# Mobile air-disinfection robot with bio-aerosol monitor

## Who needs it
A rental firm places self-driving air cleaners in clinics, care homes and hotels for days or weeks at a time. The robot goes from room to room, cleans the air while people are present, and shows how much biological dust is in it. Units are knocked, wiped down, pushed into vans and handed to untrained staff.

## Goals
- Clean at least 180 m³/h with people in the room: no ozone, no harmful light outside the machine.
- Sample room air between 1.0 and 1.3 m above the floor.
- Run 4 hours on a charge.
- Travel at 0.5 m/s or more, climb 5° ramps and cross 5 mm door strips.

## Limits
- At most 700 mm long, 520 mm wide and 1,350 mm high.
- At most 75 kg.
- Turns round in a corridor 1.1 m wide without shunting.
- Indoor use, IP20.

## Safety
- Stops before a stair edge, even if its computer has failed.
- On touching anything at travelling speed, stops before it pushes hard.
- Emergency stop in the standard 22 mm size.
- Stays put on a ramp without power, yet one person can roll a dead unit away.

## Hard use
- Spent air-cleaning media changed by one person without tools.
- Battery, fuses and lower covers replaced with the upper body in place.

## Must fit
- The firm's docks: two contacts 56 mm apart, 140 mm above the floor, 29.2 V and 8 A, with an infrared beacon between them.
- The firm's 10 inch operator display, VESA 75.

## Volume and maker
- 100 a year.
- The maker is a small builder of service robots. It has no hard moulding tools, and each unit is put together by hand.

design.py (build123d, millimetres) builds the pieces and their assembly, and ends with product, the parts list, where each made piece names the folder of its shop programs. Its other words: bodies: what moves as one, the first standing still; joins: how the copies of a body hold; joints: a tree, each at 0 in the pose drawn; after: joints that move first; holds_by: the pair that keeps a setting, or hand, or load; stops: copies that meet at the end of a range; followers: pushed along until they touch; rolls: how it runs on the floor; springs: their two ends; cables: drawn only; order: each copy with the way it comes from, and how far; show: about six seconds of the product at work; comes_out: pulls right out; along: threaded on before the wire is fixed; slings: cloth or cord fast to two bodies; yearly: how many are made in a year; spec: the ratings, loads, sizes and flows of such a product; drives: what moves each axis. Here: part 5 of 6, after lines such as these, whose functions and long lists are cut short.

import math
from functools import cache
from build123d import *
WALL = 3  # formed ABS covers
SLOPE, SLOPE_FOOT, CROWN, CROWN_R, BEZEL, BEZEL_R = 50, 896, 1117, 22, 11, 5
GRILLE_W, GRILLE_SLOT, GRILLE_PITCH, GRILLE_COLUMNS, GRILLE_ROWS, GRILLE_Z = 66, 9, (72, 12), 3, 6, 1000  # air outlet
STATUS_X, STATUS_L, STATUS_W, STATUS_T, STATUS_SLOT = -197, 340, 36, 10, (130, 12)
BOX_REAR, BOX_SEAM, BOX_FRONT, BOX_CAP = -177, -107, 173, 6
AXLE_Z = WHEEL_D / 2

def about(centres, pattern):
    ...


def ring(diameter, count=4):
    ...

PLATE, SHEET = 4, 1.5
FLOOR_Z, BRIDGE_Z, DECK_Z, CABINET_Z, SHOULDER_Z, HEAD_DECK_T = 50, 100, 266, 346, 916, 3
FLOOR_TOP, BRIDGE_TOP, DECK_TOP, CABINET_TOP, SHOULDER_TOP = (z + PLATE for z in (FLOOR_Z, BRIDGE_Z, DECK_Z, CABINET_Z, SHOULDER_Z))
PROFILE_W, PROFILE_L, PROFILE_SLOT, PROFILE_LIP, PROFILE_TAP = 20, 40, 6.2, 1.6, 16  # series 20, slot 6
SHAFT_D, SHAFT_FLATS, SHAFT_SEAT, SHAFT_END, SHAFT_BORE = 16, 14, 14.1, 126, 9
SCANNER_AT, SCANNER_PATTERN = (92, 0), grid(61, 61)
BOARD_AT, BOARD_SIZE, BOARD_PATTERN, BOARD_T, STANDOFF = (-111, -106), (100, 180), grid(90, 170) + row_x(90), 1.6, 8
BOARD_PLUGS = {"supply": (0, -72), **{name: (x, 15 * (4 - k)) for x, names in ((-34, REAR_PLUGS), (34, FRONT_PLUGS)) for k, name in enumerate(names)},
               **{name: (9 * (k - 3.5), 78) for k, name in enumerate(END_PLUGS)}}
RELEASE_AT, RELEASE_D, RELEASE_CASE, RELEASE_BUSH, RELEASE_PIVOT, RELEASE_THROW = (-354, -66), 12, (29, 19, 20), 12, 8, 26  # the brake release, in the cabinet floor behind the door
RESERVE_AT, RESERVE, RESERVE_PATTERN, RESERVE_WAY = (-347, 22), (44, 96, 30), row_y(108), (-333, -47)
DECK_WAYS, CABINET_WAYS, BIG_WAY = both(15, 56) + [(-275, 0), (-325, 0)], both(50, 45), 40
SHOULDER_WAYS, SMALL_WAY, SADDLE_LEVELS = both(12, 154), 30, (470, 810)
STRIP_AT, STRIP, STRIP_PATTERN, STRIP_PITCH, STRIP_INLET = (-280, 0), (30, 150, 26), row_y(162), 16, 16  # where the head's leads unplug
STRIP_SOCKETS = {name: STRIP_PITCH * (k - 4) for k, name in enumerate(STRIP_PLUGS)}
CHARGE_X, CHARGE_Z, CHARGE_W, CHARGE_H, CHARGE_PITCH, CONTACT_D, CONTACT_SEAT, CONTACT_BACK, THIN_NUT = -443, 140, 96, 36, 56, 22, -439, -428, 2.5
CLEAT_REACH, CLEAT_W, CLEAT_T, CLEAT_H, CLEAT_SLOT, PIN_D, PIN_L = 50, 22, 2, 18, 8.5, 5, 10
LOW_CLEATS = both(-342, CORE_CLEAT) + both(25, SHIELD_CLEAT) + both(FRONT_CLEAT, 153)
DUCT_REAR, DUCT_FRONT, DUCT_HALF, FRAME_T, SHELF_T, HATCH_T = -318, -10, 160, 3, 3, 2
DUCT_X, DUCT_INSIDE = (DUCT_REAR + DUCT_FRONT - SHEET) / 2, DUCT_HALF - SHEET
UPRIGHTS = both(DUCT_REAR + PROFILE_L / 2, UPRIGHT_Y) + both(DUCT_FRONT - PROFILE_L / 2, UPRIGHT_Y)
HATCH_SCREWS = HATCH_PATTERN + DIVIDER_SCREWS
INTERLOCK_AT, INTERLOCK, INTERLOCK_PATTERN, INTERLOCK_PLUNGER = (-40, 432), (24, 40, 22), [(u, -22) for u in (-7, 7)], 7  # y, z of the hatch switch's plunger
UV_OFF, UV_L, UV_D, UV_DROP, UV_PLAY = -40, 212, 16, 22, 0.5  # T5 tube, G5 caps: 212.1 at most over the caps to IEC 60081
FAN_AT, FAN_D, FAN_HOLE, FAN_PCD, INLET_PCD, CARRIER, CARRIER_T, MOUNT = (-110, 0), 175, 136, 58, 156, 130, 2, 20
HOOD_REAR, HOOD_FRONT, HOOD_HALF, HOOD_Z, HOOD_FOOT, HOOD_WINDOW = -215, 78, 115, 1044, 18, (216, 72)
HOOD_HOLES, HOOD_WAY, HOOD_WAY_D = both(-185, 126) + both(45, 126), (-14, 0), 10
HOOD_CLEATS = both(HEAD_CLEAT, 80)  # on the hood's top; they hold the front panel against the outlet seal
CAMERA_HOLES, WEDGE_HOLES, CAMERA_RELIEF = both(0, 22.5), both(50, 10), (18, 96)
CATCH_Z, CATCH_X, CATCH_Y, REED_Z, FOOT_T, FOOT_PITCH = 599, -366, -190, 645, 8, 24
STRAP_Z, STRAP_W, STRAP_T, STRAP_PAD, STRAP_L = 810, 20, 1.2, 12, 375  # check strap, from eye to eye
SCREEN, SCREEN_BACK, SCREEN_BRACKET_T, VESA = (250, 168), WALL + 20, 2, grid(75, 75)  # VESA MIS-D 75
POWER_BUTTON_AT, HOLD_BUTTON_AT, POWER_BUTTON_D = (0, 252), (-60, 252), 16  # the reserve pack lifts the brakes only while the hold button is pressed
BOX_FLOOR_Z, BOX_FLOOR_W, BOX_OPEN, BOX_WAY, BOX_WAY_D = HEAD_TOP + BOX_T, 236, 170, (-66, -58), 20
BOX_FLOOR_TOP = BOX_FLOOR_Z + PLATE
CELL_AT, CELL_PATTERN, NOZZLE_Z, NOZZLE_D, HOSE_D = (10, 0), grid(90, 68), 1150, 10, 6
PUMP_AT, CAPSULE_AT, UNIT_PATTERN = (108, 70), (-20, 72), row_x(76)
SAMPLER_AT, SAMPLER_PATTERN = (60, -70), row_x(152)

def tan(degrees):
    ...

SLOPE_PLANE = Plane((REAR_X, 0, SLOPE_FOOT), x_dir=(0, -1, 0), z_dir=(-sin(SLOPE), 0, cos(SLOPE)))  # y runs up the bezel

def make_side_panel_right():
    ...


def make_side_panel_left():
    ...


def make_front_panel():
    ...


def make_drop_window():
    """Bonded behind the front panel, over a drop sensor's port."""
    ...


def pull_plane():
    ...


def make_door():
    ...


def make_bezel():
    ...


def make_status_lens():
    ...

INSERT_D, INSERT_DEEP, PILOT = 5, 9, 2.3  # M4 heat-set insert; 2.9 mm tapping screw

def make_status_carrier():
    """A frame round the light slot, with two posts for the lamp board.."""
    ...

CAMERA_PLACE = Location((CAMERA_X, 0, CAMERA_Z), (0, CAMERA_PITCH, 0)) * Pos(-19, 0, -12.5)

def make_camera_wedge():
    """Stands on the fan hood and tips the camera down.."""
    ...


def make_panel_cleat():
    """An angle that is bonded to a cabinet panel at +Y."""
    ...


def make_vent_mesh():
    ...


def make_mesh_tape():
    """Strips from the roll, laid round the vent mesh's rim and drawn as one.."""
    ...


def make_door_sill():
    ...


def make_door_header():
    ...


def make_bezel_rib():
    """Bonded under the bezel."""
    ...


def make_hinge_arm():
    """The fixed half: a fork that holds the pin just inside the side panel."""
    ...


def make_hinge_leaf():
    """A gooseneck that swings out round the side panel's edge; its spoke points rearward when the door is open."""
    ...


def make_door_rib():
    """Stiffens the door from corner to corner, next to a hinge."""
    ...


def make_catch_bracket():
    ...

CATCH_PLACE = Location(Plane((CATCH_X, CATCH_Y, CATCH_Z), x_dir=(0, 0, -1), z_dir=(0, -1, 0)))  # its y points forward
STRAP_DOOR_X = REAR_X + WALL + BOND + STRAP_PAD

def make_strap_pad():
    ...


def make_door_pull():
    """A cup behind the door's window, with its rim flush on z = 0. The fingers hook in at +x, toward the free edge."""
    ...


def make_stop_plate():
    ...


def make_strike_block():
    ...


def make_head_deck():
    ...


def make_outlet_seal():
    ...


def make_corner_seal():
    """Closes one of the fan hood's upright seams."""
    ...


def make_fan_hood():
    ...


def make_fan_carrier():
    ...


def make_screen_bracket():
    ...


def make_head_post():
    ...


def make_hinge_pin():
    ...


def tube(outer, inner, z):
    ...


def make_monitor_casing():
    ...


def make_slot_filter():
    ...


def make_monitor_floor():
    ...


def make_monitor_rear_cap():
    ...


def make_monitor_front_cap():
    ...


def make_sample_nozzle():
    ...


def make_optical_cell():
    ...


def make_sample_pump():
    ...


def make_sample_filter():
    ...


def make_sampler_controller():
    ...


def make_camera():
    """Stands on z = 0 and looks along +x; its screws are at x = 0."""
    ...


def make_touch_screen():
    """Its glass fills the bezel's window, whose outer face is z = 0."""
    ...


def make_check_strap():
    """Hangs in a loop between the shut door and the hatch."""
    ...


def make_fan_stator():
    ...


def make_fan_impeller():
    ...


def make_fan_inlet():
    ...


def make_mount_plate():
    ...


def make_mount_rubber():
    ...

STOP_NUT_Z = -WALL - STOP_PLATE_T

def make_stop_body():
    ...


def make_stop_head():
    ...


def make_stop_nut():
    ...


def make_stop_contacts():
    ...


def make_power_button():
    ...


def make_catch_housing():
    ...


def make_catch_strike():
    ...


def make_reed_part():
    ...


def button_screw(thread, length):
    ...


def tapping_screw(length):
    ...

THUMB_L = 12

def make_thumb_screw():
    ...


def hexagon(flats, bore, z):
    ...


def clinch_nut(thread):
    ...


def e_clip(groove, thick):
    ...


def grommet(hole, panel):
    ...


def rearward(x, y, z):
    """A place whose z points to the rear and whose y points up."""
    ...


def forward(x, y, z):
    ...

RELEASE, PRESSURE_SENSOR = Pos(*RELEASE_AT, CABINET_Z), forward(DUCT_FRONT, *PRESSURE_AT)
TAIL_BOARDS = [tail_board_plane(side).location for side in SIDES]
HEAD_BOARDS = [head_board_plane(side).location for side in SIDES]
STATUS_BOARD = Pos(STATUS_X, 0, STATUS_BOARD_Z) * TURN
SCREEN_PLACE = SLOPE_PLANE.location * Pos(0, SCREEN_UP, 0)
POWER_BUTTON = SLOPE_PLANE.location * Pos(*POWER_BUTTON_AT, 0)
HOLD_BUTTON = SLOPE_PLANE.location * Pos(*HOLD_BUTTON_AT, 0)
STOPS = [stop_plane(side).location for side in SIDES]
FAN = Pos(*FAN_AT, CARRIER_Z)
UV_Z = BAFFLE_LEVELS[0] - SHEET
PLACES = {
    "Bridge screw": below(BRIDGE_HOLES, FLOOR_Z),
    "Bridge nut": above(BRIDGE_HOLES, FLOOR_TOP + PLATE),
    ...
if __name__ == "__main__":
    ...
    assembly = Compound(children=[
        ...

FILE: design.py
        *[at * make_thumb_screw() for at in PLACES["Thumb screw"]],  # Thumb screw
        Pos(*FAN_AT, SHOULDER_TOP) * make_fan_inlet(),  # Fan inlet-1
        FAN * make_fan_stator(),  # Fan stator-1
        FAN * make_fan_impeller(),  # Fan impeller-1
        FAN * make_fan_carrier(),  # Fan carrier-1
        *[at * button_screw(4, 8) for at in PLACES["Fan screw"]],  # Fan screw
        *[at * make_mount_plate() for at in PLACES["Mount plate"]],  # Mount plate
        *[at * make_mount_rubber() for at in PLACES["Mount rubber"]],  # Mount rubber
        *[at * button_screw(6, 8) for at in PLACES["Carrier screw"]],  # Carrier screw
        *[at * button_screw(6, 8) for at in PLACES["Mount screw"]],  # Mount screw

        Location() * make_fan_hood(),  # Fan hood-1
        *[at * button_screw(4, 6) for at in PLACES["Inlet screw"]],  # Inlet screw
        *[at * button_screw(4, 6) for at in PLACES["Hood screw"]],  # Hood screw
        *[at * clinch_nut(4) for at in PLACES["Hood nut"]],  # Hood nut
        Pos(*HOOD_WAY, HOOD_Z + SHEET) * grommet(HOOD_WAY_D, SHEET),  # Hood grommet-1
        forward(HOOD_FRONT, 0, GRILLE_Z) * make_outlet_seal(),  # Outlet seal-1
        *[at * make_corner_seal() for at in PLACES["Corner seal"]],  # Corner seal
        Location() * make_camera_wedge(),  # Camera wedge-1
        *[at * tapping_screw(9.5) for at in PLACES["Wedge screw"]],  # Wedge screw
        CAMERA_PLACE * make_camera(),  # Depth camera-1
        *[at * button_screw(3, 8) for at in PLACES["Camera screw"]],  # Camera screw
        Location() * make_side_panel_right(),  # Side panel right-1
        Location() * make_side_panel_left(),  # Side panel left-1
        Location() * make_front_panel(),  # Front panel-1
        *[at * make_drop_window() for at in PLACES["Drop window"]],  # Drop window
        *[at * make_vent_mesh() for at in PLACES["Vent mesh"]],  # Vent mesh
        *[at * make_mesh_tape() for at in PLACES["Mesh tape"]],  # Mesh tape
        *[at * make_panel_cleat() for at in PLACES["Panel cleat"]],  # Panel cleat
        *[at * button_screw(4, 6) for at in PLACES["Panel screw"]],  # Panel screw
        *[at * make_stop_body() for at in PLACES["Stop button body"]],  # Stop button body
        *[at * make_stop_head() for at in PLACES["Stop button head"]],  # Stop button head
        *[at * make_stop_plate() for at in PLACES["Stop plate"]],  # Stop plate
        *[at * make_stop_nut() for at in PLACES["Stop button nut"]],  # Stop button nut
        *[at * make_stop_contacts() for at in PLACES["Stop button contacts"]],  # Stop button contacts
        Location() * make_door_sill(),  # Door sill-1
        *[at * button_screw(4, 10) for at in PLACES["Sill screw"]],  # Sill screw
        Location() * make_door_header(),  # Door header-1
        *[at * button_screw(4, 10) for at in PLACES["Header screw"]],  # Header screw
        Location() * make_door(),  # Door-1
        *[at * make_door_rib() for at in PLACES["Door rib"]],  # Door rib
        pull_plane().location * make_door_pull(),  # Door pull-1
        *[at * make_hinge_arm() for at in PLACES["Hinge arm"]],  # Hinge arm
        *[at * make_hinge_leaf() for at in PLACES["Hinge leaf"]],  # Hinge leaf
        *[at * make_hinge_pin() for at in PLACES["Hinge pin"]],  # Hinge pin
        *[at * e_clip(3.2, 0.6) for at in PLACES["Hinge clip"]],  # Hinge clip
        Location() * make_catch_bracket(),  # Catch bracket-1
        *[at * button_screw(5, 16) for at in PLACES["Foot screw"]],  # Foot screw
        CATCH_PLACE * make_catch_housing(),  # Catch housing-1
        CATCH_PLACE * make_catch_strike(),  # Catch strike-1
        *[at * tapping_screw(9.5) for at in PLACES["Catch screw"]],  # Catch screw
        *[at * tapping_screw(9.5) for at in PLACES["Strike screw"]],  # Strike screw
        Location() * make_strike_block(),  # Strike block-1
        forward(STRAP_DOOR_X - STRAP_PAD, 0, STRAP_Z) * make_strap_pad(),  # Strap pad-1
        *[at * tube(INSERT_D, 4, (-8, 0)) for at in PLACES["Strap insert"]],  # Strap insert
        Location() * make_check_strap(),  # Check strap-1
        *[at * tube(9, 4.3, (0, 0.8)) for at in PLACES["Strap washer"]],  # Strap washer
        *[at * button_screw(4, 8) for at in PLACES["Strap screw"]],  # Strap screw
        Pos(CATCH_X + 7, CATCH_Y - 6, REED_Z) * make_reed_part(),  # Door switch-1
        Pos(CATCH_X - 5, CATCH_Y - 6, REED_Z) * make_reed_part(),  # Door magnet-1
        *[at * make_head_post() for at in PLACES["Head post"]],  # Head post
        *[at * button_screw(6, 16) for at in PLACES["Head post screw"]],  # Head post screw
        Location() * make_head_deck(),  # Head deck-1
        *[at * button_screw(6, 16) for at in PLACES["Head screw"]],  # Head screw
        Location() * make_bezel(),  # Bezel-1
        *[at * make_bezel_rib() for at in PLACES["Bezel rib"]],  # Bezel rib
        *[at * tube(INSERT_D, 4, (-8, 0)) for at in PLACES["Rib insert"]],  # Rib insert
        *[at * button_screw(4, 10) for at in PLACES["Rib screw"]],  # Rib screw
        SCREEN_PLACE * make_touch_screen(),  # Touch screen-1
        SCREEN_PLACE * Pos(0, 0, -SCREEN_BACK - SCREEN_BRACKET_T) * make_screen_bracket(),  # Screen bracket-1
        *[at * button_screw(4, 8) for at in PLACES["Screen screw"]],  # Screen screw
        POWER_BUTTON * make_power_button(),  # Power button-1
        POWER_BUTTON * hexagon(18, POWER_BUTTON_D, (-WALL - 3, -WALL)),  # Power button nut-1
        HOLD_BUTTON * make_power_button(),  # Hold button-1
        HOLD_BUTTON * hexagon(18, POWER_BUTTON_D, (-WALL - 3, -WALL)),  # Hold button nut-1
        Pos(STATUS_X, 0, CROWN) * make_status_lens(),  # Status lens-1
        STATUS_BOARD * make_status_carrier(),  # Status carrier-1
        *[at * tapping_screw(8) for at in PLACES["Status screw"]],  # Status screw
        Pos(0, 0, BOX_FLOOR_Z) * make_monitor_floor(),  # Monitor floor-1
        Location() * make_monitor_casing(),  # Monitor casing-1
        *[at * make_slot_filter() for at in PLACES["Slot filter"]],  # Slot filter
        Location() * make_monitor_rear_cap(),  # Monitor rear cap-1
        Location() * make_monitor_front_cap(),  # Monitor front cap-1
        *[at * button_screw(4, 8) for at in PLACES["Rear cap screw"]],  # Rear cap screw
        *[at * tube(INSERT_D, 4, (-8, 0)) for at in PLACES["Cap insert"]],  # Cap insert
        *[at * button_screw(4, 10) for at in PLACES["Front cap screw"]],  # Front cap screw
        rearward(BOX_REAR, 0, NOZZLE_Z) * make_sample_nozzle(),  # Sample nozzle-1
        Pos(*CELL_AT, BOX_FLOOR_TOP) * make_optical_cell(),  # Optical cell-1
        Pos(*CAPSULE_AT, BOX_FLOOR_TOP) * make_sample_filter(),  # Sample filter-1
        Pos(*PUMP_AT, BOX_FLOOR_TOP) * make_sample_pump(),  # Sample pump-1
        Pos(*SAMPLER_AT, BOX_FLOOR_TOP) * make_sampler_controller(),  # Sampler controller-1
        *[at * button_screw(4, 6) for at in PLACES["Unit screw"]],  # Unit screw
        *[at * button_screw(4, 10) for at in PLACES["Monitor screw"]],  # Monitor screw
        Pos(*BOX_WAY, BOX_FLOOR_TOP) * grommet(BOX_WAY_D, PLATE),  # Monitor grommet-1
    ])


# ---------------------------------------------------------------- the product
ABS, PA12, FOAM, STEEL, DC01, TURNING, STAINLESS = "ABS", "PA12", "foam", "mild steel S235", "steel DC01", "free-cutting steel 11SMnPb30", "stainless steel 303"
AL6061, AL5052, EXTRUDED = "aluminium 6061-T6", "aluminium 5052-H32", "aluminium 6063-T6"
WHITE, WHITE_PAINT, BLACK, DARK, NYLON, SILVER = "#e9e7e1 plastic", "#e9e7e1 paint", "black plastic", "#2c2d30 plastic", "white plastic", "#bfc3c4 paint"
ZINC, ALU, RUBBER = "zinc steel", "aluminium", "black rubber"
RED_LEAD, GREY_LEAD, YELLOW_LEAD, HOSE = "red rubber", "grey rubber", "yellow rubber", "white rubber"
HUB = "hub servo motor wheel 173 mm, 24 V, 6 N m rated, 18 N m peak, 4096-count encoder, spring-applied brake 5 N m 24 V, IP65"
CASTOR = "quiet-running plate castor, wheel 75 x 25, 100 high, 30 trail, 75 kg"
FAN_UNIT = "centrifugal fan with brushless motor, 175 mm, backward curved, 24 V 65 W, 3700 rpm, 200 m3/h at 360 Pa"
FAN_MOUNT = "anti-vibration mount 20 x 20, M6 tapped at both ends"
STOP_BUTTON = "emergency stop switch, 40 mm domed head, for a 22 mm hole, latching, two NC contacts 24 V 3 A"
POWER_SWITCH = "stainless power switch for a 16 mm hole, latching, 24 V 3 A, with plug"
HOLD_SWITCH = "stainless push button for a 16 mm hole, spring return, closed while pressed, 24 V 3 A, with plug"
TERMINAL = "crimp ring terminal M5, blue, 1.5-2.5 mm2"
CATCH = "magnetic door catch with strike plate, fixed poles, 20 N"
BUMP_SWITCH_UNIT = "plunger limit switch 24 V 3 A, opens after 1 mm of its 4 mm travel, 3 N, with plug"
RELEASE_UNIT = "short-lever toggle switch for a 12 mm hole, on-on, two poles, 28 V 10 A, with nut"
THUMB_SCREW = "knurled thumb screw M4 x 12, with collar and hexagon socket, head 16 x 9.5"
PITCH = {3: 0.5, 4: 0.7, 5: 0.8, 6: 1, 8: 1.25}
UP, DOWN, FRONT, REAR, LEFT, RIGHT = [0, 0, 1], [0, 0, -1], [1, 0, 0], [-1, 0, 0], [0, 1, 0], [0, -1, 0]
HANDS = ((1, "right", RIGHT), (2, "left", LEFT))
QUARTERS = (("right", RIGHT), ("left", LEFT), ("rear", REAR), ("front", FRONT))


def made(folder, material, finish):
    return {"folder": folder, "material": material, "finish": finish}


def bought(what, material, finish, grams, threads=(), **more):
    return {"bought": what, "material": material, "finish": finish, "grams": grams, **({"threads": threads} if threads else {}), **more}


def tapped(d, places, start, end, pitch=None):
    return [{"male": False, "d": d, "pitch": pitch or PITCH[d], "from": [x, y, start], "to": [x, y, end]} for x, y in places]


def stud(d, start, end, pitch=None):
    return [{"male": True, "d": d, "pitch": pitch or PITCH[d], "from": [0, 0, start], "to": [0, 0, end]}]


def each(name, *numbers):
    """The copies of that piece, or those with the given numbers."""
    return [f"{name}-{k}" for k in numbers or range(1, len(PLACES.get(name, [0])) + 1)]


def half(name, hand):
    """The copies of that piece on the right (1) or left (2)."""
    return [copy for copy, at in zip(each(name), PLACES[name]) if (at.position.Y > 0) == (hand == 2)]


def put(copies, way=UP, travel=60):
    return {"put": each(copies) if isinstance(copies, str) else copies, "from": [round(v, 4) for v in way], "travel": travel}


def drive(name, *numbers, travel=24):
    """Steps that bring fasteners in along their own axes."""
    ways = {}
    for copy in each(name, *numbers):
        ways.setdefault(tuple(round(v, 4) for v in PLACES[name][int(copy.rpartition("-")[2]) - 1].z_axis.direction), []).append(copy)
    return [put(copies, way, travel) for way, copies in ways.items()]


def group(name, steps, way=UP, travel=300, path=None):
    """Built on the bench, then brought in as one."""
    return [{"group": name, "steps": steps}, {"put": ["@" + name], "path": path} if path else put(["@" + name], way, travel)]


def joined(kind, host, *copies):
    return [[copy, host, kind] for copy in copies]


def cable(d, corners, finish=RUBBER, ends_on="frame"):
    """A lead along straight runs between its corners, which are bent at 3.2 diameters."""
    points = [Vector(c) for c in corners]
    ways = [(b - a).normalized() for a, b in zip(points, points[1:])]
    through = [(points[0], ways[0])]
    for corner, a, b in zip(points[1:], ways, ways[1:]):
        reach = 3.2 * d * tan(a.get_angle(b) / 2)
        through += [step for step in ((corner - a * reach, a), (corner + b * reach, b)) if (step[0] - through[-1][0]).length > 0.5]
    through += [(points[-1], ways[-1])]
    bodies = ["frame"] * (len(through) - 2) + [ends_on] * 2 if len(through) > 2 else ["frame"] * 2
    return {"d": d, "finish": finish, "through": [[body, [round(v, 2) for v in at], [round(v, 4) for v in way]] for body, (at, way) in zip(bodies, through)]}


def from_board(plug, z):
    """Corners of a lead that rises from that plug of the control board."""
    (x, y), = about([BOARD_AT], [BOARD_PLUGS[plug]])
    return [(x, y, DECK_TOP + STANDOFF + BOARD_T + 2), (x, y, z)]


LANE, LOOM_LOW, LOOM_HIGH = 3.5, 372, SHOULDER_TOP + STRIP_INLET


def loom(side, lane, start, end=LOOM_HIGH):
    """Corners of one lane of a loom: from that height under the cabinet floor, up the duct's front and through the shoulder deck."""
    (x, y), (u, v) = CABINET_WAYS[1], SHOULDER_WAYS[1]
    x, v = x + (lane - 2) * LANE, v - 2 + (lane - 2) * LANE
    return [(x, side * y, start), (x, side * y, LOOM_LOW), (x, side * v, LOOM_LOW), (u, side * v, LOOM_LOW), (u, side * v, end)]


def to_strip(side, lane, start, socket):
    """Corners of a lane that runs on round the fan hood to the coupling strip."""
    corners, x, y = loom(side, lane, start), HOOD_REAR - 5 - lane * LANE, STRIP_SOCKETS[socket]
    return corners + [(x, corners[-1][1], LOOM_HIGH), (x, y, LOOM_HIGH), (STRIP_AT[0] + STRIP[0] / 2 + 10, y, LOOM_HIGH)]


def from_strip(socket, z):
    return [(STRIP_AT[0], STRIP_SOCKETS[socket], height) for height in (SHOULDER_TOP + STRIP[2] + 8, z)]


def to_screen(socket, y):
    """Corners from the coupling strip to the plug at that y on the screen's back."""
    z, near, plug = 972, *(tuple((SCREEN_PLACE * Pos(-y, 66, -SCREEN_BACK - 8 - off)).position) for off in (14, 0))
    return [*from_strip(socket, z), (near[0], y, z), near, plug]


def from_release(column, row, z):
    """Corners of a lead that hangs from that tab of the release switch."""
    return [(RELEASE_AT[0] + 9.5 * column, RELEASE_AT[1] + 5.25 * row, height) for height in (CABINET_Z - RELEASE_CASE[2] - 8, z)]


def to_reserve(off, start):
    """Corners of a lead that rises through the cabinet floor to the reserve pack."""
    (x, y), plug, z = RESERVE_WAY, RESERVE_AT[1] - 38, CABINET_TOP + RESERVE[2] + 6
    return [(x + off, y, start), (x + off, y, z + 11), (x + off, plug, z + 11), (x + off, plug, z)]


def tap_hose(tail, tap):
    """From a tail of the pressure sensor into the duct."""
    (x, start, z), (y, level) = tuple((PRESSURE_SENSOR * Pos(28, tail, 14)).position), tap
    return cable(3, [(x, start, z), (x, y, z), (x, y, level), (DUCT_FRONT - 4, y, level)], HOSE)


def wheel_lead(side, arm):
    """Out of the hollow shaft and over to the servo drive, in a loop that takes up the suspension's travel."""
    inward, bend = [0, -side, 0], 26
    return {"d": 7, "finish": RUBBER, "through": [
        [arm, [0, side * SHAFT_END, AXLE_Z], inward], [arm, [0, side * (SHAFT_END - bend), AXLE_Z + bend], UP], ["frame", [0, side * (SHAFT_END - 2 * bend), 148], inward],
        ["frame", [0, side * (SHAFT_END - 3 * bend), 148 - bend], DOWN], ["frame", [0, side * (SHAFT_END - 3 * bend), FLOOR_TOP + 41], DOWN]]}


SLOPE_OUT, SLOPE_IN = SLOPE_PLANE.z_dir, -SLOPE_PLANE.z_dir
LIFT_OFF = [0, 0, PIN_L - PLATE + 1]  # clears the panels' pins
HATCH_JOINTS, UNSCREWED, HATCH_OFF = [f"hatch screw {k}" for k in range(1, len(HATCH_SCREWS) + 1)], 360 * 10, 30


def hub_fixed(hand):
    return [f"Hub stator-{hand}", f"Hub winding-{hand}", f"Hub encoder-{hand}", f"Hub brake-{hand}", *half("Hub inner ring", hand)]


def hub_turning(hand):
    return [f"Hub rotor-{hand}", f"Hub magnets-{hand}", f"Hub lining-{hand}", f"Hub tyre-{hand}", *half("Hub outer ring", hand)]


def numbers(copies):
    return [int(copy.rpartition("-")[2]) for copy in copies]


def panel_cleats(first):
    """The four cleats of a cabinet panel, by the number of its first lower one; the front panel has those on the fan hood too."""
    low = (first, first + 2) if first < 5 else (5, 6)
    on_hood = each("Panel cleat")[-len(HOOD_CLEATS):] if first == 5 else []
    return each("Panel cleat", *low, *[k + len(LOW_CLEATS) for k in low]) + on_hood


def running_gear(hand, name, out):
    return [
        *group(f"{name} arm", [put([f"Suspension arm-{hand}"]), *drive("Pivot bush", *numbers(half("Pivot bush", hand)))], UP, 130),
        put([f"Pivot pin-{hand}"], out, 70), put([f"Pivot clip-{hand}"], REAR, 16),
        *group(f"{name} wheel", [put(hub_fixed(hand) + hub_turning(hand)), put([f"Wheel cap-{hand}"], out)], out, 90),
    ]


def skirt(hand, name, out):
    inward = [-v for v in out]
    return group(f"{name} skirt", [put([f"Skirt {name}-1"]), put(half("Skirt cleat", hand) + [f"Sill cleat-{hand}", f"Fender {name}-1"], inward)], out, 60)


def side_panel_steps(hand, name, out):
    inward = [-v for v in out]
    press = -STOPS[hand - 1].z_axis.direction
    button = [put(each("Stop button body", hand) + each("Stop button head", hand), -press), *[put(each(piece, hand), press) for piece in ("Stop plate", "Stop button nut", "Stop button contacts")]]
    steps = [put([f"Side panel {name}-1"]), put([f"Mesh tape-{hand}"], inward), put([f"Vent mesh-{hand}", *panel_cleats(hand)], inward), *button]
    return group(f"{name} panel", steps, path=[LIFT_OFF, [100 * v for v in out]])


def lamp_steps(lens, board, screws, hand, planes):
    behind = -planes[hand - 1].z_axis.direction
    return [put([lens], behind), put([f"{board}-{hand}"], behind), *drive(screws, 2 * hand - 1, 2 * hand)]


def drive_side(name, hand, travel=24):
    return drive(name, *numbers(half(name, hand)), travel=travel)


def nose_rib_steps(hand, name, out):
    """The rib, with its bush and switch, slides onto the bumper's rod against the spring."""
    inward = [-v for v in out]
    rib = [put(f"Nose rib {name}"), *drive_side("Nose insert", hand, 10), put(each("Ball bush", hand), FRONT), put(each("Bump switch", hand) + each("Bump plunger", hand), inward), *drive_side("Bump switch screw", hand)]
    return [put(each("Bump spring", hand), REAR), *group(f"{name} nose rib", rib, REAR, 100)]


def slot_nuts(upright):
    return [copy for copy, at in zip(each("Slot nut"), PLACES["Slot nut"]) if math.dist(tuple(at.position)[:2], UPRIGHTS[upright - 1]) < PROFILE_L]


def duct_wall_steps(hand, name, out):
    """A wall gets its uprights, rail, cam and guide while it lies open on the bench."""
    inward = [-v for v in out]
    return [
        *[step for k in numbers(half("Upright", hand)) for step in group(f"upright {k}", [put(each("Upright", k)), put(slot_nuts(k), UP, 570)], out, 30)], *drive_side("Duct screw", hand),
        *group(f"{name} rail", [put(f"Filter rail {name}"), put(f"Filter cam {name}", REAR, 300), put(each("Cam clip", hand), DOWN, 10)], inward),
        put(each("Catalyst guide", hand), inward), *drive_side("Rail screw", hand),
    ]


CHASSIS_ORDER = [
    put("Floor plate"),
    *group("castor bridge", [
        put("Castor bridge"), *[put([f"Castor plate-{k}", f"Castor fork-{k}", f"Castor wheel-{k}"], DOWN) for k in (1, 2)], *drive("Castor screw"), *drive("Castor nut", travel=16),
        put("Rear post"), *drive("Post screw", 9, 10, 11, 12)], UP, 120),
    *drive("Bridge screw"), *drive("Bridge nut"),
    put("Roller bracket", DOWN), *drive("Roller screw"), put("Roller", DOWN), *drive("Roller axle", travel=50), put("Roller clip", REAR, 12),
    put("Clevis"), *drive("Clevis screw"), put("Spring rod"), *drive("Rod screw"), put(each("Stop ring", 1, 2), UP, 115),
    *[step for side in HANDS for step in running_gear(*side)],
    put("Shaft clamp"), *drive("Clamp screw"), put(each("Stop ring", 3, 4), UP, 65), put("Spring", UP, 80), put("Spring cap"), *drive("Spring screw"),
    put("Battery tray"), *drive("Tray screw"), *group("hoop", [put("Battery hoop"), put("Battery pad", DOWN, 210)], UP, 180), *drive("Hoop screw"),
    put("Battery", REAR, 340), put("Battery keeper", REAR, 120), *drive("Keeper screw"),
    put(["Servo drive-1", "Contactor-1", "Loudspeaker-1", *each("Drop sensor", 3, 4)]), *drive("Switchgear screw"), *drive("Sensor screw"),
    put("Base post", UP, 200), *drive("Post screw", *range(1, 9)),
    *group("deck", [
        put("Deck"), put("Deck grommet", UP, 10), put("Laser scanner", DOWN), *drive("Scanner screw"), put("Cabinet post"), *drive("Cabinet post screw"),
        put(["Computer-1", "Safety relay-1", "Fuse block-1", "Regulator-1", "Inertial unit-1"]), *drive("Module screw"), *drive("Inertial screw"),
        *drive("Drawer pin"), put("Collar bracket"), *drive("Bracket screw")], UP, 80),
    *drive("Deck screw"),
]
BASE_COVER_ORDER = [
    *group("front cover", [
        put("Bumper"), *[step for hand, name, _ in HANDS for step in lamp_steps(f"Headlamp housing {name}-1", "Headlamp board", "Headlamp screw", hand, HEAD_BOARDS)], *drive("Headlamp lens"),
        put(["Bumper hanger right-1", "Bumper hanger left-1"], REAR), put("Nose", FRONT), put(each("Sonar", 1, 2), REAR), put("Bumper rod", REAR),
        *[step for side in HANDS for step in nose_rib_steps(*side)], put("Bumper clip", RIGHT, 16), put("Scanner window", FRONT)], FRONT, 130),
    *drive("Nose screw"),
    *group("tail cover", [
        put("Tail cover"), put(["Tail rib right-1", "Tail rib left-1", "Charge block-1"], FRONT), put([*each("Sonar", 3, 4), "Dock receiver-1"], FRONT),
        *drive("Charge contact", travel=30), *drive("Contact nut"),
        *[put(each("Ring terminal", k) + each("Terminal sleeve", k), FRONT) for k in (1, 2)], *drive("Terminal nut"),
        *[step for hand, name, _ in HANDS for step in lamp_steps(f"Tail lens {name}-1", "Red lamp board", "Tail lamp screw", hand, TAIL_BOARDS)]], REAR, 110),
    *drive("Tail screw"),
    *[step for side in HANDS for step in skirt(*side)], *drive("Skirt screw"), *drive("Lug screw"),
]
CABINET_ORDER = [
    *group("cabinet", [
        put("Duct"), *drive("Duct nut", travel=8), put(each("Lamp grommet") + each("Tap grommet"), FRONT, 8), *duct_wall_steps(*HANDS[0]),
        put("Filter shelf", LEFT, 330), *group("sealing shelf", [put("Sealing shelf"), *drive("Shelf nut"), put("Filter seal", DOWN)], LEFT, 330),
        *group("lamp baffle", [put("Lamp baffle"), *drive("Holder nut"), put("Lamp holder", DOWN), *drive("Holder screw"),
                               {**put("UV lamp", DOWN), "turn": {"at": [DUCT_X + UV_OFF, 0, UV_Z - UV_DROP], "axis": LEFT, "angle": 90}}], LEFT, 330),
        put("Upper baffle", LEFT, 330), *drive_side("Shelf screw", 1), *group("left wall", [put("Duct side"), *duct_wall_steps(*HANDS[1])], LEFT), *drive_side("Shelf screw", 2),
        put(each("Ballast") + each("Pressure sensor") + each("Cable saddle"), FRONT), put("Air sensor", RIGHT), *drive("Ballast screw"),
        *group("duct frame", [put("Duct frame"), *drive("Hatch nut"), *drive("Hatch pin"), put("Hatch switch", FRONT), *drive("Hatch switch screw")], REAR, 40), *drive("Frame screw"),
        *group("cabinet floor", [
            put("Cabinet floor"), put(each("Floor grommet") + each("Switch grommet"), UP, 10), *drive("Panel pin"), put(each("Release switch") + each("Release lever"), DOWN), put("Release nut"),
            put(each("Reserve pack") + each("Cliff post")), *drive("Reserve screw"), *drive("Cliff post screw"), put(each("Drop sensor", 1, 2)), *drive("Cliff screw")], DOWN, 110), *drive("Upright screw"),
        *group("coarse filters", [put("Prefilter"), put("Carbon filter")], REAR, 320), put("Catalyst mesh", REAR, 320),
        # The H13 filter slides in with both levers down, 2 mm clear of its seal, and is then lifted; here it comes in at its lifted height
        put("Fine filter", REAR, 320),
        *group("hatch", [put("Filter hatch"), put("Hatch seal", FRONT), put(each("Hatch spacer") + each("Lever fence"), FRONT), *drive("Fence screw")], REAR, 40), *drive("Thumb screw")], UP, 100),
    *drive("Cabinet screw"),
    *group("shoulder deck", [
        put("Shoulder deck"), put("Duct seal", DOWN), put("Shoulder grommet", UP, 10), put("Head post"), *drive("Head post screw"), put("Fan inlet"), *drive("Inlet screw"),
        put("Coupling strip"), *drive("Strip screw"),
        *group("fan hood", [
            put("Fan hood"), *drive("Hood nut", travel=8), put("Hood grommet", UP, 8), put("Outlet seal", FRONT), put("Corner seal", DOWN, 140),
            *group("camera", [put("Camera wedge"), put("Depth camera", CAMERA_PLACE.z_axis.direction), *drive("Camera screw")], UP, 40), *drive("Wedge screw"),
            *group("fan", [put("Fan carrier"), *[put([f"Mount plate-{k}", f"Mount plate-{k + 4}", f"Mount rubber-{k}"]) for k in range(1, 5)], *drive("Carrier screw"),
                           put(["Fan stator-1", "Fan impeller-1"], DOWN), *drive("Fan screw")], DOWN, 140),
            *drive("Mount screw")], UP, 180),
        *drive("Hood screw")], UP, 40),
    *drive("Shoulder screw"),
    *group("drawer", [put("Board drawer"), put("Standoff", DOWN, 12), put("Control board"), *drive("Board screw")], RIGHT, 230), *drive("Drawer screw"),
    # Both looms are now laid and plugged at each end, while the electronics bay and the cabinet are open all round. Whatever follows plugs into the coupling strip, but for the left stop button, whose leads run on from the right one, and the hold button, whose lead comes straight from the reserve pack.
    put("Door sill", REAR), *drive("Sill screw"), put("Door header", REAR), *drive("Header screw"),
    *[step for side in HANDS for step in side_panel_steps(*side)],
    *group("front panel", [put("Front panel"), put(panel_cleats(5) + each("Drop window"), REAR)], path=[LIFT_OFF, [100, 0, 0]]), *drive("Panel screw"),
]
HEAD_ORDER = [
    *group("monitor", [
        put("Monitor floor"), put("Monitor grommet", UP, 10), put(["Optical cell-1", "Sample filter-1", "Sample pump-1", "Sampler controller-1"]), *drive("Unit screw"),
        *group("rear cap", [put("Monitor rear cap"), put("Sample nozzle", REAR)], REAR, 40), *drive("Rear cap screw"),
        *group("casing", [put("Monitor casing"), put(each("Slot filter", 1), LEFT), put(each("Slot filter", 2), RIGHT)], FRONT, 290),
        *group("front cap", [put("Monitor front cap"), *drive("Cap insert", travel=10)], FRONT, 40), *drive("Front cap screw"),
        put("Head deck", DOWN), *drive("Monitor screw")], UP, 60),
    *drive("Head screw"),
    *group("bezel", [
        put("Bezel"), put("Bezel rib", DOWN), *drive("Rib insert", travel=10), put("Touch screen", SLOPE_IN), put("Screen bracket", SLOPE_IN), *drive("Screen screw"),
        put(each("Power button") + each("Hold button"), SLOPE_OUT), put(each("Power button nut") + each("Hold button nut"), SLOPE_IN), put("Status lens"), put("Status carrier", DOWN), put(each("Red lamp board", 3), DOWN), *drive("Status screw")], UP, 220),
    {"put": each("Rib screw", 1, 2), "path": [[0, 0, -80], [-90, 0, 0]]}, *drive("Rib screw", 3, 4),
    # The leaves and the strap's pad are bonded to the door beforehand and screwed on with it open; here the door closes onto them
    *[step for k in (1, 2) for step in group(f"hinge {k}", [
        put([f"Hinge arm-{k}"]), put([f"Hinge leaf-{k}"], REAR), put([f"Hinge pin-{k}"]), put([f"Hinge clip-{k}"], REAR, 8)], REAR, 100)],
    *group("catch", [put("Catch bracket"), put(["Catch housing-1", "Door switch-1"], RIGHT), *drive("Catch screw")], REAR, 60), *drive("Foot screw"),
    *group("strap", [put("Strap pad"), *drive("Strap insert", travel=10), put("Check strap", FRONT), put(each("Strap washer", 1), FRONT, 5), *drive("Strap screw", 1)], REAR, 60),
    *[{"put": each(name, 2), "path": [[-20, 0, 0], [0, 0, 40], [-120, 0, 0]]} for name in ("Strap washer", "Strap screw")],
    *group("door", [
        put("Door"), put(each("Door rib") + each("Door pull"), FRONT), *group("strike", [put("Strike block"), put(["Catch strike-1", "Door magnet-1"], FRONT), *drive("Strike screw")], FRONT, 60)], REAR, 80),
]
# The collars go on last, and come off first for service: the fuses and the drawer lie behind them, and so do the screws of skirts and tail cover.
COLLAR_ORDER = [
    *[step for name, out in QUARTERS for step in group(f"{name} collar", [put(f"Collar {name}"), put(f"Band {name}", UP, 90)], out, 90)], *drive("Collar screw"),
]

product = {
    "name": "Mobile air-disinfection robot with bio-aerosol monitor",
    "yearly": 100,
    "pieces": {
        "Floor plate": made("floor_plate", STEEL, ZINC),
        "Castor bridge": made("castor_bridge", STEEL, ZINC),
        "Bridge screw": {"bought": "ISO7380 M6x16"},
        "Bridge nut": {"bought": "ISO7040 M6"},
        "Castor plate": bought(CASTOR, "zinc steel", ZINC, 153),
        "Castor fork": bought(CASTOR, "zinc steel", ZINC, 194),
        "Castor wheel": bought(CASTOR, "rubber", "grey", 87),
        "Castor screw": {"bought": "ISO4762 M8x20"},
        "Castor nut": {"bought": "ISO7040 M8"},
        "Roller bracket": made("roller_bracket", DC01, ZINC),
        "Roller screw": {"bought": "ISO7380 M4x6"},
        "Roller": made("roller", "acetal (POM)", BLACK),
        "Roller axle": made("roller_axle", STAINLESS, "stainless steel"),
        "Roller clip": {"bought": "DIN6799 6"},
        "Base post": made("base_post", EXTRUDED, ALU),
        "Rear post": made("rear_post", EXTRUDED, ALU),
        "Post screw": {"bought": "ISO7380 M5x16"},
        "Deck": made("deck", AL6061, ALU),
        "Deck screw": {"bought": "ISO7380 M5x16"},
        "Clevis": made("clevis", AL6061, ALU),
        "Clevis screw": {"bought": "ISO7380 M5x16"},
        "Suspension arm": made("suspension_arm", AL6061, ALU),
        "Pivot bush": bought("flanged plain bush 10 x 12 x 10, flange 18, plastic", "filled pa6 with solid lubricant", "dark grey plastic", 0.7),
        "Pivot pin": made("pivot_pin", STAINLESS, "stainless steel"),
        "Pivot clip": {"bought": "DIN6799 8"},
        "Spring rod": made("spring_rod", TURNING, ZINC),
        "Rod screw": {"bought": "ISO7380 M5x16"},
        "Stop ring": made("stop_ring", "rubber NR", RUBBER),
        "Spring": made("spring", "spring steel", "blackened steel"),
        "Spring cap": made("spring_cap", AL6061, ALU),
        "Spring screw": {"bought": "ISO7380 M5x16"},
        "Hub stator": bought(HUB, "steel", "steel", 1050),
        "Hub winding": bought(HUB, "copper", "copper", 480),
        "Hub encoder": bought(HUB, "FR4", "green plastic", 20),
        "Hub brake": bought(HUB, "steel", "blackened steel", 420),
        "Hub lining": bought(HUB, "friction lining", "dark grey plastic", 13),
        "Hub inner ring": bought(HUB, "bearing steel", "steel", 14),
        "Hub outer ring": bought(HUB, "bearing steel", "steel", 25),
        "Hub rotor": bought(HUB, "aluminium", "black paint", 1050),
        "Hub magnets": bought(HUB, "neodymium magnets on a steel ring", "nickel", 190),
        "Hub tyre": bought(HUB, "rubber", RUBBER, 600),
        "Wheel cap": made("wheel_cap", PA12, BLACK),
        "Shaft clamp": made("shaft_clamp", STEEL, ZINC),
        "Clamp screw": {"bought": "ISO4762 M6x20"},
        "Battery tray": made("battery_tray", DC01, ZINC),
        "Tray screw": {"bought": "ISO7380 M4x6"},
        "Battery": bought("LiFePO4 battery pack 25.6 V 30 Ah, with 50 A fuse, BMS protection, thermistor, remote switch input, CAN gauge, handle and a charge port behind a blocking diode", "ABS", "#2a62b8 plastic", 7000),
        "Battery keeper": made("battery_keeper", DC01, ZINC),
        "Keeper screw": bought(THUMB_SCREW, "stainless steel 303", "stainless steel", 8.5, stud(4, 0, -THUMB_L)),
        "Battery pad": made("battery_pad", FOAM, "black foam"),
        "Battery hoop": made("battery_hoop", DC01, ZINC),
        "Hoop screw": {"bought": "ISO7380 M4x6"},
        "Servo drive": bought("two-channel hub servo drive 24 V, 15 A rated and 30 A peak a channel, CAN, with brake outputs and limit inputs", "aluminium", "black paint", 430),
        "Contactor": bought("DC contactor 50 A, coil 24 V", "PA6", "grey plastic", 190),
        "Fuse block": bought("fuse block 32 V with 40 A and 15 A fuses and a return bar", "PA6", BLACK, 90),
        "Regulator": bought("buck-boost regulator 18 to 36 V in, 24 V 8 A out", "aluminium", ALU, 290),
        "Switchgear screw": {"bought": "ISO7380 M4x6"},
        "Drop sensor": bought("infrared time-of-flight drop sensor 5 V, slanted beam, range 1 m, with a switching output", "ABS", BLACK, 10),
        "Loudspeaker": bought("loudspeaker 52 mm, 4 ohm, 5 W, with plug", "zinc steel", ZINC, 105),
        "Sensor screw": {"bought": "ISO7380 M3x6"},
        "Laser scanner": bought("2D laser scanner 30 m, 5 V 2 W, USB", "PC", BLACK, 190, tapped(4, SCANNER_PATTERN, 0, -9)),
        "Scanner screw": {"bought": "ISO7380 M4x10"},
        "Computer": bought("fanless box computer 9 to 36 V, 25 W, with Wi-Fi, HDMI, two CAN ports and audio", "aluminium", "dark grey paint", 1100),
        "Safety relay": bought("two-channel safety relay 24 V, outputs 6 A, with a delayed contact", "PA6", "yellow plastic", 160),
        "Module screw": {"bought": "ISO7380 M4x6"},
        "Inertial unit": bought("nine-axis inertial unit 5 V, USB", "aluminium", "red paint", 25),
        "Inertial screw": {"bought": "ISO7380 M3x6"},
        "Drawer pin": bought("grooved pin 5 x 10, round head, steel, ISO 8746", "mild steel", ZINC, 2.4),
        "Board drawer": made("board_drawer", AL5052, ALU),
        "Drawer screw": {"bought": "TAPPING 2.9x9.5"},
        "Standoff": {"bought": "STANDOFF M3x8"},
        "Control board": made("control_board", "FR4", "green"),
        "Board screw": {"bought": "ISO7380 M3x6"},
        "Deck grommet": bought("rubber grommet for a 40 mm hole, 4 mm panel", "rubber", RUBBER, 7, flexible=True),
        "Skirt right": made("skirt_right", ABS, WHITE),
        "Skirt left": made("skirt_left", ABS, WHITE),
        "Fender right": made("fender_right", PA12, DARK),
        "Fender left": made("fender_left", PA12, DARK),
        "Skirt cleat": made("skirt_cleat", PA12, NYLON),
        "Sill cleat": made("sill_cleat", PA12, NYLON),
        "Skirt screw": {"bought": "ISO7380 M4x10"},
        "Tail cover": made("tail_cover", ABS, WHITE),
        "Tail rib right": made("tail_rib_right", PA12, NYLON),
        "Tail rib left": made("tail_rib_left", PA12, NYLON),
        "Tail screw": {"bought": "ISO7380 M4x10"},
        "Lug screw": {"bought": "TAPPING 2.9x13"},
        "Tail lens right": made("tail_lens_right", "resin", "#b93a28 plastic"),
        "Tail lens left": made("tail_lens_left", "resin", "#b93a28 plastic"),
        "Red lamp board": made("red_lamp_board", "FR4", "green"),
        "Tail lamp screw": {"bought": "TAPPING 2.9x9.5"},
        "Charge block": made("charge_block", PA12, BLACK),
        "Dock receiver": bought("infrared dock beacon receiver 5 V, with plug", "PC", BLACK, 4),
        "Charge contact": made("charge_contact", "brass C360", "nickel"),
        "Contact nut": {"bought": "ISO4035 M5"},
        "Ring terminal": bought(TERMINAL, "copper, tinned", "tin", 0.76),
        "Terminal sleeve": bought(TERMINAL, "pvc", "blue plastic", 0.09),
        "Terminal nut": {"bought": "ISO7040 M5"},
        "Bumper": made("bumper", ABS, DARK),
        "Nose": made("nose", ABS, WHITE),
        "Scanner window": made("scanner_window", "PC", "#0c0c16 plastic"),
        "Nose rib right": made("nose_rib_right", PA12, NYLON),
        "Nose rib left": made("nose_rib_left", PA12, NYLON),
        "Nose insert": {"bought": "INSERT M4x8"},
        "Nose screw": {"bought": "ISO7380 M4x10"},
        "Bumper hanger right": made("bumper_hanger_right", PA12, NYLON),
        "Bumper hanger left": made("bumper_hanger_left", PA12, NYLON),
        "Bumper rod": bought("hardened and ground linear shaft 8 h6 x 86, with a groove for a 6 E-clip", "hardened shaft steel", "ground steel", 34),
        "Ball bush": bought("linear ball bush 8 x 15 x 45, long, 431 N", "bearing steel", "ground steel", 31),
        "Bumper clip": {"bought": "DIN6799 6"},
        "Bump spring": made("bump_spring", "spring steel", "blackened steel"),
        "Bump switch": bought(BUMP_SWITCH_UNIT, "PBT", BLACK, 8),
        "Bump plunger": bought(BUMP_SWITCH_UNIT, "acetal (POM)", "red plastic", 0.2),
        "Bump switch screw": {"bought": "TAPPING 2.9x19"},
        "Sonar": bought("ultrasonic range sensor 5 V", "ABS", BLACK, 14),
        "Headlamp housing right": made("headlamp_housing_right", PA12, DARK),
        "Headlamp housing left": made("headlamp_housing_left", PA12, DARK),
        "Headlamp lens": made("headlamp_lens", "acrylic", "white plastic"),
        "Headlamp board": made("headlamp_board", "FR4", "green"),
        "Headlamp screw": {"bought": "TAPPING 2.9x8"},
        "Collar bracket": made("collar_bracket", PA12, NYLON),
        "Bracket screw": {"bought": "ISO7380 M4x8"},
        "Collar right": made("collar_right", ABS, BLACK),
        "Collar left": made("collar_left", ABS, BLACK),
        "Collar rear": made("collar_rear", ABS, BLACK),
        "Collar front": made("collar_front", ABS, BLACK),
        "Band right": made("band_right", ABS, WHITE),
        "Band left": made("band_left", ABS, WHITE),
        "Band rear": made("band_rear", ABS, WHITE),
        "Band front": made("band_front", ABS, WHITE),
        "Collar screw": {"bought": "TAPPING 2.9x9.5"},
        "Cabinet post": made("cabinet_post", TURNING, ZINC),
        "Cabinet post screw": {"bought": "ISO4762 M8x16"},
        "Cabinet floor": made("cabinet_floor", AL6061, ALU),
        "Cabinet screw": {"bought": "ISO4762 M8x16"},
        "Panel pin": bought("grooved pin 5 x 10, round head, steel, ISO 8746", "mild steel", ZINC, 2.4),
        "Floor grommet": bought("rubber grommet for a 40 mm hole, 4 mm panel", "rubber", RUBBER, 7, flexible=True),
        "Switch grommet": bought("rubber grommet for a 10 mm hole, 4 mm panel", "rubber", RUBBER, 0.8, flexible=True),
        "Release switch": bought(RELEASE_UNIT, "PBT", BLACK, 24, stud(RELEASE_D, RELEASE_BUSH, 0, 1)),
        "Release lever": bought(RELEASE_UNIT, "nickel brass", "nickel", 5),

        "Release nut": bought(RELEASE_UNIT, "nickel brass", "nickel", 1.2, tapped(RELEASE_D, [(0, 0)], PLATE, PLATE + THIN_NUT, 1)),
        "Reserve pack": bought("NiMH standby battery pack 24 V 0.8 Ah, with resettable 2 A fuse, step-up trickle charger (24 V in, 30 V 25 mA out) and plug", "ABS", "green plastic", 270),
        "Reserve screw": {"bought": "ISO7380 M4x6"},
        "Cliff post": made("cliff_post", PA12, BLACK),
        "Cliff post screw": {"bought": "ISO7380 M4x8"},
        "Cliff screw": {"bought": "TAPPING 2.9x8"},
        "Upright": made("upright", EXTRUDED, ALU),
        "Upright screw": {"bought": "ISO7380 M5x16"},
        "Shoulder deck": made("shoulder_deck", AL6061, ALU),
        "Duct seal": made("duct_seal", FOAM, "black foam"),
        "Shoulder screw": {"bought": "ISO7380 M5x16"},
        "Shoulder grommet": bought("rubber grommet for a 30 mm hole, 4 mm panel", "rubber", RUBBER, 4, flexible=True),
        "Coupling strip": bought("feed-through strip of nine coded couplings, 24 V 3 A, two of them USB and one HDMI", "PA6", "grey plastic", 120),
        "Strip screw": {"bought": "ISO7380 M4x6"},
        "Duct": made("duct", AL5052, ALU),
        "Duct side": made("duct_side", AL5052, ALU),
        "Slot nut": bought("T-slot nut with spring ball for profile 20, slot 6, M5, steel", "mild steel", ZINC, 2.7, tapped(5, [(0, 0)], 1.3, -3.1)),
        "Duct screw": {"bought": "ISO7380 M5x6"},
        "Filter shelf": made("filter_shelf", AL5052, ALU),
        "Sealing shelf": made("sealing_shelf", AL5052, ALU),
        "Shelf nut": {"bought": "CLINCH M4"},
        "Lamp baffle": made("lamp_baffle", AL5052, "black anodised aluminium"),
        "Upper baffle": made("upper_baffle", AL5052, "black anodised aluminium"),
        "Shelf screw": {"bought": "TAPPING 2.9x6.5"},
        "Filter rail right": made("filter_rail_right", PA12, NYLON),
        "Filter rail left": made("filter_rail_left", PA12, NYLON),
        "Filter cam right": made("filter_cam_right", PA12, NYLON),
        "Filter cam left": made("filter_cam_left", PA12, NYLON),
        "Cam clip": {"bought": "DIN6799 3.2"},
        "Catalyst guide": made("catalyst_guide", AL6061, ALU),
        "Rail screw": {"bought": "TAPPING 2.9x8"},
        "Filter seal": made("filter_seal", FOAM, "black foam"),
        "Prefilter": bought("washable nylon prefilter 300 x 300 x 10, with pull tab", "PA6", "grey plastic", 180),
        "Carbon filter": bought("activated carbon filter 300 x 300 x 25, with pull tab", "PP", BLACK, 750),
        "Fine filter": bought("H13 pleated filter 300 x 300 x 60, with pull tab, 110 Pa at 250 m3/h", "PP", "white plastic", 850),
        "Catalyst mesh": bought("titanium dioxide photocatalyst filter 300 x 300 x 10, with pull tab", "aluminium", ALU, 300),
        "Lamp holder": bought("G5 lamp holder 2 A, UV-proof", "PBT", "white plastic", 6),
        "Holder nut": {"bought": "CLINCH M3"},
        "Holder screw": {"bought": "ISO7380 M3x8"},
        "UV lamp": bought("ozone-free UV-C tube lamp T5, 6 W, G5 caps", "glass", "clear", 25),
        "Ballast": bought("electronic ballast 24 V for a 6 W T5 lamp", "aluminium", ALU, 110),
        "Air sensor": bought("air sensor for dust, volatile compounds, temperature and humidity, 5 V", "ABS", "blue plastic", 45),
        "Pressure sensor": bought("two-channel differential pressure sensor 0 to 500 Pa, 5 V, I2C", "ABS", "grey plastic", 35),
        "Duct nut": {"bought": "CLINCH M4"},
        "Ballast screw": {"bought": "ISO7380 M4x6"},
        "Lamp grommet": bought("silicone grommet for a 5 mm hole, 3 mm bore, 1.5 mm panel", "silicone", RUBBER, 0.3, flexible=True),
        "Tap grommet": bought("silicone grommet for a 5 mm hole, 3 mm bore, 1.5 mm panel", "silicone", RUBBER, 0.3, flexible=True),
        "Cable saddle": bought("self-adhesive wire saddle 28 x 33, nylon", "PA6", "white plastic", 4),
        "Duct frame": made("duct_frame", AL5052, ALU),
        "Hatch nut": {"bought": "CLINCH M4"},
        "Hatch pin": bought("grooved pin 5 x 16, round head, steel, ISO 8746", "mild steel", ZINC, 3.3),
        "Hatch switch": bought("panel interlock switch with plunger, 24 V 5 A, 80 A inrush, with plug", "PBT", BLACK, 22, tapped(3, INTERLOCK_PATTERN, 0, -8)),
        "Hatch switch screw": {"bought": "ISO7380 M3x8"},
        "Frame screw": {"bought": "ISO7380 M5x8"},
        "Filter hatch": made("filter_hatch", AL5052, ALU),
        "Hatch seal": made("hatch_seal", FOAM, "black foam"),
        "Hatch spacer": bought("aluminium round spacer M4 x 4, plain, outside 8", "aluminium", ALU, 0.4),
        "Lever fence": made("lever_fence", PA12, NYLON),
        "Fence screw": {"bought": "TAPPING 2.9x9.5"},
        "Thumb screw": bought(THUMB_SCREW, "stainless steel 303", "stainless steel", 8.5, stud(4, 0, -THUMB_L)),
        "Fan inlet": bought("inlet ring for a 175 mm centrifugal fan", "zinc steel", ZINC, 130),
        "Fan stator": bought(FAN_UNIT, "aluminium", ALU, 420, tapped(4, ring(FAN_PCD), 0, -8)),
        "Fan impeller": bought(FAN_UNIT, "PA6", BLACK, 330),
        "Fan carrier": made("fan_carrier", DC01, ZINC),
        "Fan screw": {"bought": "ISO7380 M4x8"},
        "Mount plate": bought(FAN_MOUNT, "zinc steel", ZINC, 6, tapped(6, [(0, 0)], 0, 7.2)),
        "Mount rubber": bought(FAN_MOUNT, "rubber", RUBBER, 5.6, flexible=True),
        "Carrier screw": {"bought": "ISO7380 M6x8"},
        "Mount screw": {"bought": "ISO7380 M6x8"},
        "Fan hood": made("fan_hood", AL5052, "black paint"),
        "Inlet screw": {"bought": "ISO7380 M4x6"},
        "Hood screw": {"bought": "ISO7380 M4x6"},
        "Hood nut": {"bought": "CLINCH M4"},
        "Hood grommet": bought("rubber grommet for a 10 mm hole, 1.5 mm panel", "rubber", RUBBER, 0.6, flexible=True),
        "Outlet seal": made("outlet_seal", FOAM, "black foam"),
        "Corner seal": made("corner_seal", FOAM, "black foam"),
        "Camera wedge": made("camera_wedge", PA12, BLACK),
        "Wedge screw": {"bought": "TAPPING 2.9x9.5"},
        "Depth camera": bought("stereo depth camera 90 x 25 x 26, field 87 x 58 degrees, USB 5 V", "aluminium", "black paint", 75, tapped(3, CAMERA_HOLES, 0, 7)),
        "Camera screw": {"bought": "ISO7380 M3x8"},
        "Side panel right": made("side_panel_right", ABS, WHITE),
        "Side panel left": made("side_panel_left", ABS, WHITE),
        "Front panel": made("front_panel", ABS, WHITE),
        "Drop window": made("drop_window", "PC", "#0c0c16 plastic"),
        "Vent mesh": made("vent_mesh", DC01, "#3a3d3a paint"),
        "Mesh tape": bought("double-sided acrylic foam tape 6 x 0.5, from the roll", "foam", "black foam", 3),
        "Panel cleat": made("panel_cleat", AL5052, ALU),
        "Panel screw": {"bought": "ISO7380 M4x6"},
        "Stop button body": bought(STOP_BUTTON, "pa6", BLACK, 14, stud(22, -0.5, -13, 1.5)),
        "Stop button head": bought(STOP_BUTTON, "pa6", "#a82c2c plastic", 14),
        "Stop plate": made("stop_plate", AL5052, ALU),
        "Stop button nut": bought(STOP_BUTTON, "pa6", "grey plastic", 4, tapped(22, [(0, 0)], STOP_NUT_Z, STOP_NUT_Z - 6, 1.5)),
        "Stop button contacts": bought(STOP_BUTTON, "pa6", "grey plastic", 28),
        "Door sill": made("door_sill", PA12, WHITE_PAINT),
        "Sill screw": {"bought": "ISO7380 M4x10"},
        "Door header": made("door_header", PA12, WHITE_PAINT),
        "Header screw": {"bought": "ISO7380 M4x10"},
        "Door": made("door", ABS, WHITE),
        "Door rib": made("door_rib", ABS, WHITE),
        "Door pull": made("door_pull", PA12, WHITE_PAINT),
        "Hinge arm": made("hinge_arm", PA12, NYLON),
        "Hinge leaf": made("hinge_leaf", PA12, NYLON),
        "Hinge pin": bought("headed hinge pin 4 x 50 with a groove for a 3.2 E-clip", "stainless steel 303", "stainless steel", 6.4),
        "Hinge clip": {"bought": "DIN6799 3.2"},
        "Catch bracket": made("catch_bracket", PA12, NYLON),
        "Foot screw": {"bought": "ISO7380 M5x16"},
        "Catch housing": bought(CATCH, "abs", BLACK, 14),
        "Catch strike": bought(CATCH, "mild steel", ZINC, 4),
        "Catch screw": {"bought": "TAPPING 2.9x9.5"},
        "Strike screw": {"bought": "TAPPING 2.9x9.5"},
        "Strike block": made("strike_block", PA12, NYLON),
        "Strap pad": made("strap_pad", PA12, NYLON),
        "Strap insert": {"bought": "INSERT M4x8"},
        "Check strap": bought("door check strap of polyester webbing 20 x 1.2, 375 between its eyes", "webbing", "black", 10, flexible=True),
        "Strap washer": {"bought": "ISO7089 M4"},
        "Strap screw": {"bought": "ISO7380 M4x8"},
        "Door switch": bought("self-adhesive reed door switch 24 V 1 A", "ABS", "white plastic", 5),
        "Door magnet": bought("self-adhesive actuating magnet for a reed switch", "ABS", "white plastic", 7),
        "Head post": made("head_post", AL6061, ALU),
        "Head post screw": {"bought": "ISO7380 M6x16"},
        "Head deck": made("head_deck", AL5052, WHITE_PAINT),
        "Head screw": {"bought": "ISO7380 M6x16"},
        "Bezel": made("bezel", ABS, DARK),
        "Bezel rib": made("bezel_rib", PA12, NYLON),
        "Rib insert": {"bought": "INSERT M4x8"},
        "Rib screw": {"bought": "ISO7380 M4x10"},
        "Touch screen": bought("open-frame touch screen 10.1 inch, 24 V 8 W, HDMI and USB, VESA 75", "steel", "#0a0c10 plastic", 850, tapped(4, VESA, -SCREEN_BACK, 8 - SCREEN_BACK)),
        "Screen bracket": made("screen_bracket", AL5052, ALU),
        "Screen screw": {"bought": "ISO7380 M4x8"},
        "Power button": bought(POWER_SWITCH, "stainless steel 304", "stainless steel", 16, stud(16, 0, -15, 1)),
        "Power button nut": bought(POWER_SWITCH, "nickel brass", "nickel", 2.4, tapped(16, [(0, 0)], -WALL, -WALL - 3, 1)),
        "Hold button": bought(HOLD_SWITCH, "stainless steel 304", "stainless steel", 16, stud(16, 0, -15, 1)),
        "Hold button nut": bought(HOLD_SWITCH, "nickel brass", "nickel", 2.4, tapped(16, [(0, 0)], -WALL, -WALL - 3, 1)),
        "Status lens": made("status_lens", "acrylic", "#5c1a22 plastic"),
        "Status carrier": made("status_carrier", PA12, NYLON),
        "Status screw": {"bought": "TAPPING 2.9x8"},
        "Monitor floor": made("monitor_floor", AL6061, ALU),
        "Monitor casing": made("monitor_casing", AL5052, SILVER),
        "Slot filter": made("slot_filter", FOAM, "black foam"),
        "Monitor rear cap": made("monitor_rear_cap", PA12, "#414b4b paint"),
        "Monitor front cap": made("monitor_front_cap", PA12, SILVER),
        "Rear cap screw": {"bought": "ISO7380 M4x8"},
        "Cap insert": {"bought": "INSERT M4x8"},
        "Front cap screw": {"bought": "ISO7380 M4x10"},
        "Sample nozzle": made("sample_nozzle", STAINLESS, "stainless steel"),
        "Optical cell": bought("405 nm laser fluorescence particle cell, 12 V 4 W", "aluminium", "black paint", 1100),
        "Sample filter": bought("HEPA capsule filter on a foot, 6 mm hose tails", "PP", "white plastic", 60),
        "Sample pump": bought("diaphragm air pump 12 V 4 W, 2.8 l/min", "aluminium", "grey plastic", 260),
        "Sampler controller": bought("particle counter controller 24 V 12 W with pump and laser drivers", "aluminium", "blue paint", 220),
        "Unit screw": {"bought": "ISO7380 M4x6"},
        "Monitor screw": {"bought": "ISO7380 M4x10"},
        "Monitor grommet": bought("rubber grommet for a 20 mm hole, 4 mm panel", "rubber", RUBBER, 2, flexible=True),
    },
    "bodies": {
        "frame": ["Floor plate-1"],
        **{f"{name} arm": [f"Suspension arm-{hand}", f"Shaft clamp-{hand}", *half("Pivot bush", hand), *half("Clamp screw", hand), *hub_fixed(hand)] for hand, name, _ in HANDS},
        **{f"{name} wheel": [*hub_turning(hand), f"Wheel cap-{hand}"] for hand, name, _ in HANDS},
        **{f"{name} castor": [f"Castor fork-{hand}"] for hand, name, _ in HANDS},
        **{f"{name} castor wheel": [f"Castor wheel-{hand}"] for hand, name, _ in HANDS},
        **{f"{name} roller": [f"Roller-{hand}"] for hand, name, _ in HANDS},
        "bumper": ["Bumper-1", "Nose-1", *[f"{piece} {name}-1" for piece in ("Bumper hanger", "Headlamp housing") for _, name, _ in HANDS], *each("Sonar", 1, 2),
                   *[copy for piece in ("Bumper rod", "Bumper clip", "Headlamp lens", "Headlamp board", "Headlamp screw") for copy in each(piece)]],
        **{f"{name} bump switch": [f"Bump plunger-{hand}"] for hand, name, _ in HANDS},
        **{f"{name} filter cam": [f"Filter cam {name}-1", f"Cam clip-{hand}"] for hand, name, _ in HANDS},
        "hatch": ["Filter hatch-1", "Hatch seal-1", *each("Hatch spacer"), *each("Lever fence"), *each("Fence screw")],
        **{name: [copy] for name, copy in zip(HATCH_JOINTS, each("Thumb screw"))},
        "brake release": ["Release lever-1"],
        "fan": ["Fan impeller-1"],
        "door": ["Door-1", *each("Door rib"), "Door pull-1", *each("Hinge leaf"), "Strike block-1", "Catch strike-1", *each("Strike screw"), "Door magnet-1", "Strap pad-1", "Strap insert-1", "Strap washer-1", "Strap screw-1"],
        **{f"{name} stop button": [f"Stop button head-{hand}"] for hand, name, _ in HANDS},
    },
    # Screws in tapped metal get medium threadlocker. The brass inserts are melted into the nylon
    "joins": [
        *[join for hand, name, _ in HANDS for join in (
            *joined("press", f"Suspension arm-{hand}", *half("Pivot bush", hand)),
            *joined("press", f"Spring rod-{hand}", *half("Stop ring", hand)),
            *joined("glue", f"Hub rotor-{hand}", f"Wheel cap-{hand}"),
            *joined("glue", f"Skirt {name}-1", f"Fender {name}-1", f"Sill cleat-{hand}", *half("Skirt cleat", hand)),
            *joined("glue", "Tail cover-1", f"Tail rib {name}-1", f"Tail lens {name}-1"),
            *joined("glue", f"Tail rib {name}-1", f"Sonar-{hand + 2}"),
            *joined("glue", "Bumper-1", f"Bumper hanger {name}-1", f"Headlamp housing {name}-1"),
            *joined("glue", f"Bumper hanger {name}-1", "Nose-1", f"Sonar-{hand}", f"Bumper rod-{hand}"),
            *joined("glue", f"Nose rib {name}-1", "Scanner window-1", f"Ball bush-{hand}"),
            *joined("press", f"Nose rib {name}-1", *half("Nose insert", hand)),
            *joined("glue", f"Headlamp housing {name}-1", f"Headlamp lens-{hand}"),
            *joined("glue", f"Side panel {name}-1", f"Mesh tape-{hand}", *panel_cleats(hand)),
            *joined("glue", f"Mesh tape-{hand}", f"Vent mesh-{hand}"),
            *joined("glue", "Bezel-1", f"Bezel rib-{hand}"),
            *joined("press", f"Bezel rib-{hand}", *half("Rib insert", hand)))],
        *joined("press", "Deck-1", *each("Drawer pin")),
        *joined("press", "Board drawer-1", *each("Standoff")),
        *joined("glue", "Tail cover-1", "Charge block-1"),
        *joined("glue", "Charge block-1", "Dock receiver-1"),
        *[[f"Band {name}-1", f"Collar {name}-1", "glue"] for name, _ in QUARTERS],
        *joined("glue", "Battery hoop-1", "Battery pad-1"),
        *joined("press", "Cabinet floor-1", *each("Panel pin")),
        *joined("glue", "Front panel-1", *panel_cleats(5), *each("Drop window")),
        *joined("glue", "Duct-1", *each("Cable saddle")),
        *joined("press", "Duct-1", *each("Duct nut")),
        *joined("press", "Duct frame-1", *each("Hatch nut"), *each("Hatch pin")),
        *joined("press", "Lamp baffle-1", *each("Holder nut")),
        *joined("press", "Sealing shelf-1", *each("Shelf nut")),
        *joined("glue", "Sealing shelf-1", "Filter seal-1"),
        *joined("glue", "Filter hatch-1", "Hatch seal-1", *each("Hatch spacer")),
        *joined("glue", "Shoulder deck-1", "Duct seal-1"),
        *joined("press", "Fan hood-1", *each("Hood nut")),
        *joined("glue", "Fan hood-1", "Outlet seal-1", *each("Corner seal")),
        ["Prefilter-1", "Filter shelf-1", "rests"], ["Carbon filter-1", "Prefilter-1", "rests"], ["Catalyst mesh-1", "Filter shelf-2", "rests"],
        *joined("glue", "Door-1", *each("Door rib"), "Door pull-1", *each("Hinge leaf"), "Strike block-1", "Strap pad-1"),
        *joined("glue", "Strike block-1", "Door magnet-1"),
        *joined("glue", "Catch bracket-1", "Door switch-1"),
        *joined("glue", "Bezel-1", "Status lens-1", "Status carrier-1"),
        *joined("glue", "Monitor casing-1", *each("Slot filter")),
        *joined("glue", "Monitor rear cap-1", "Sample nozzle-1"),
        *joined("press", "Monitor front cap-1", *each("Cap insert")),
        *joined("press", "Strap pad-1", "Strap insert-1"),
    ],
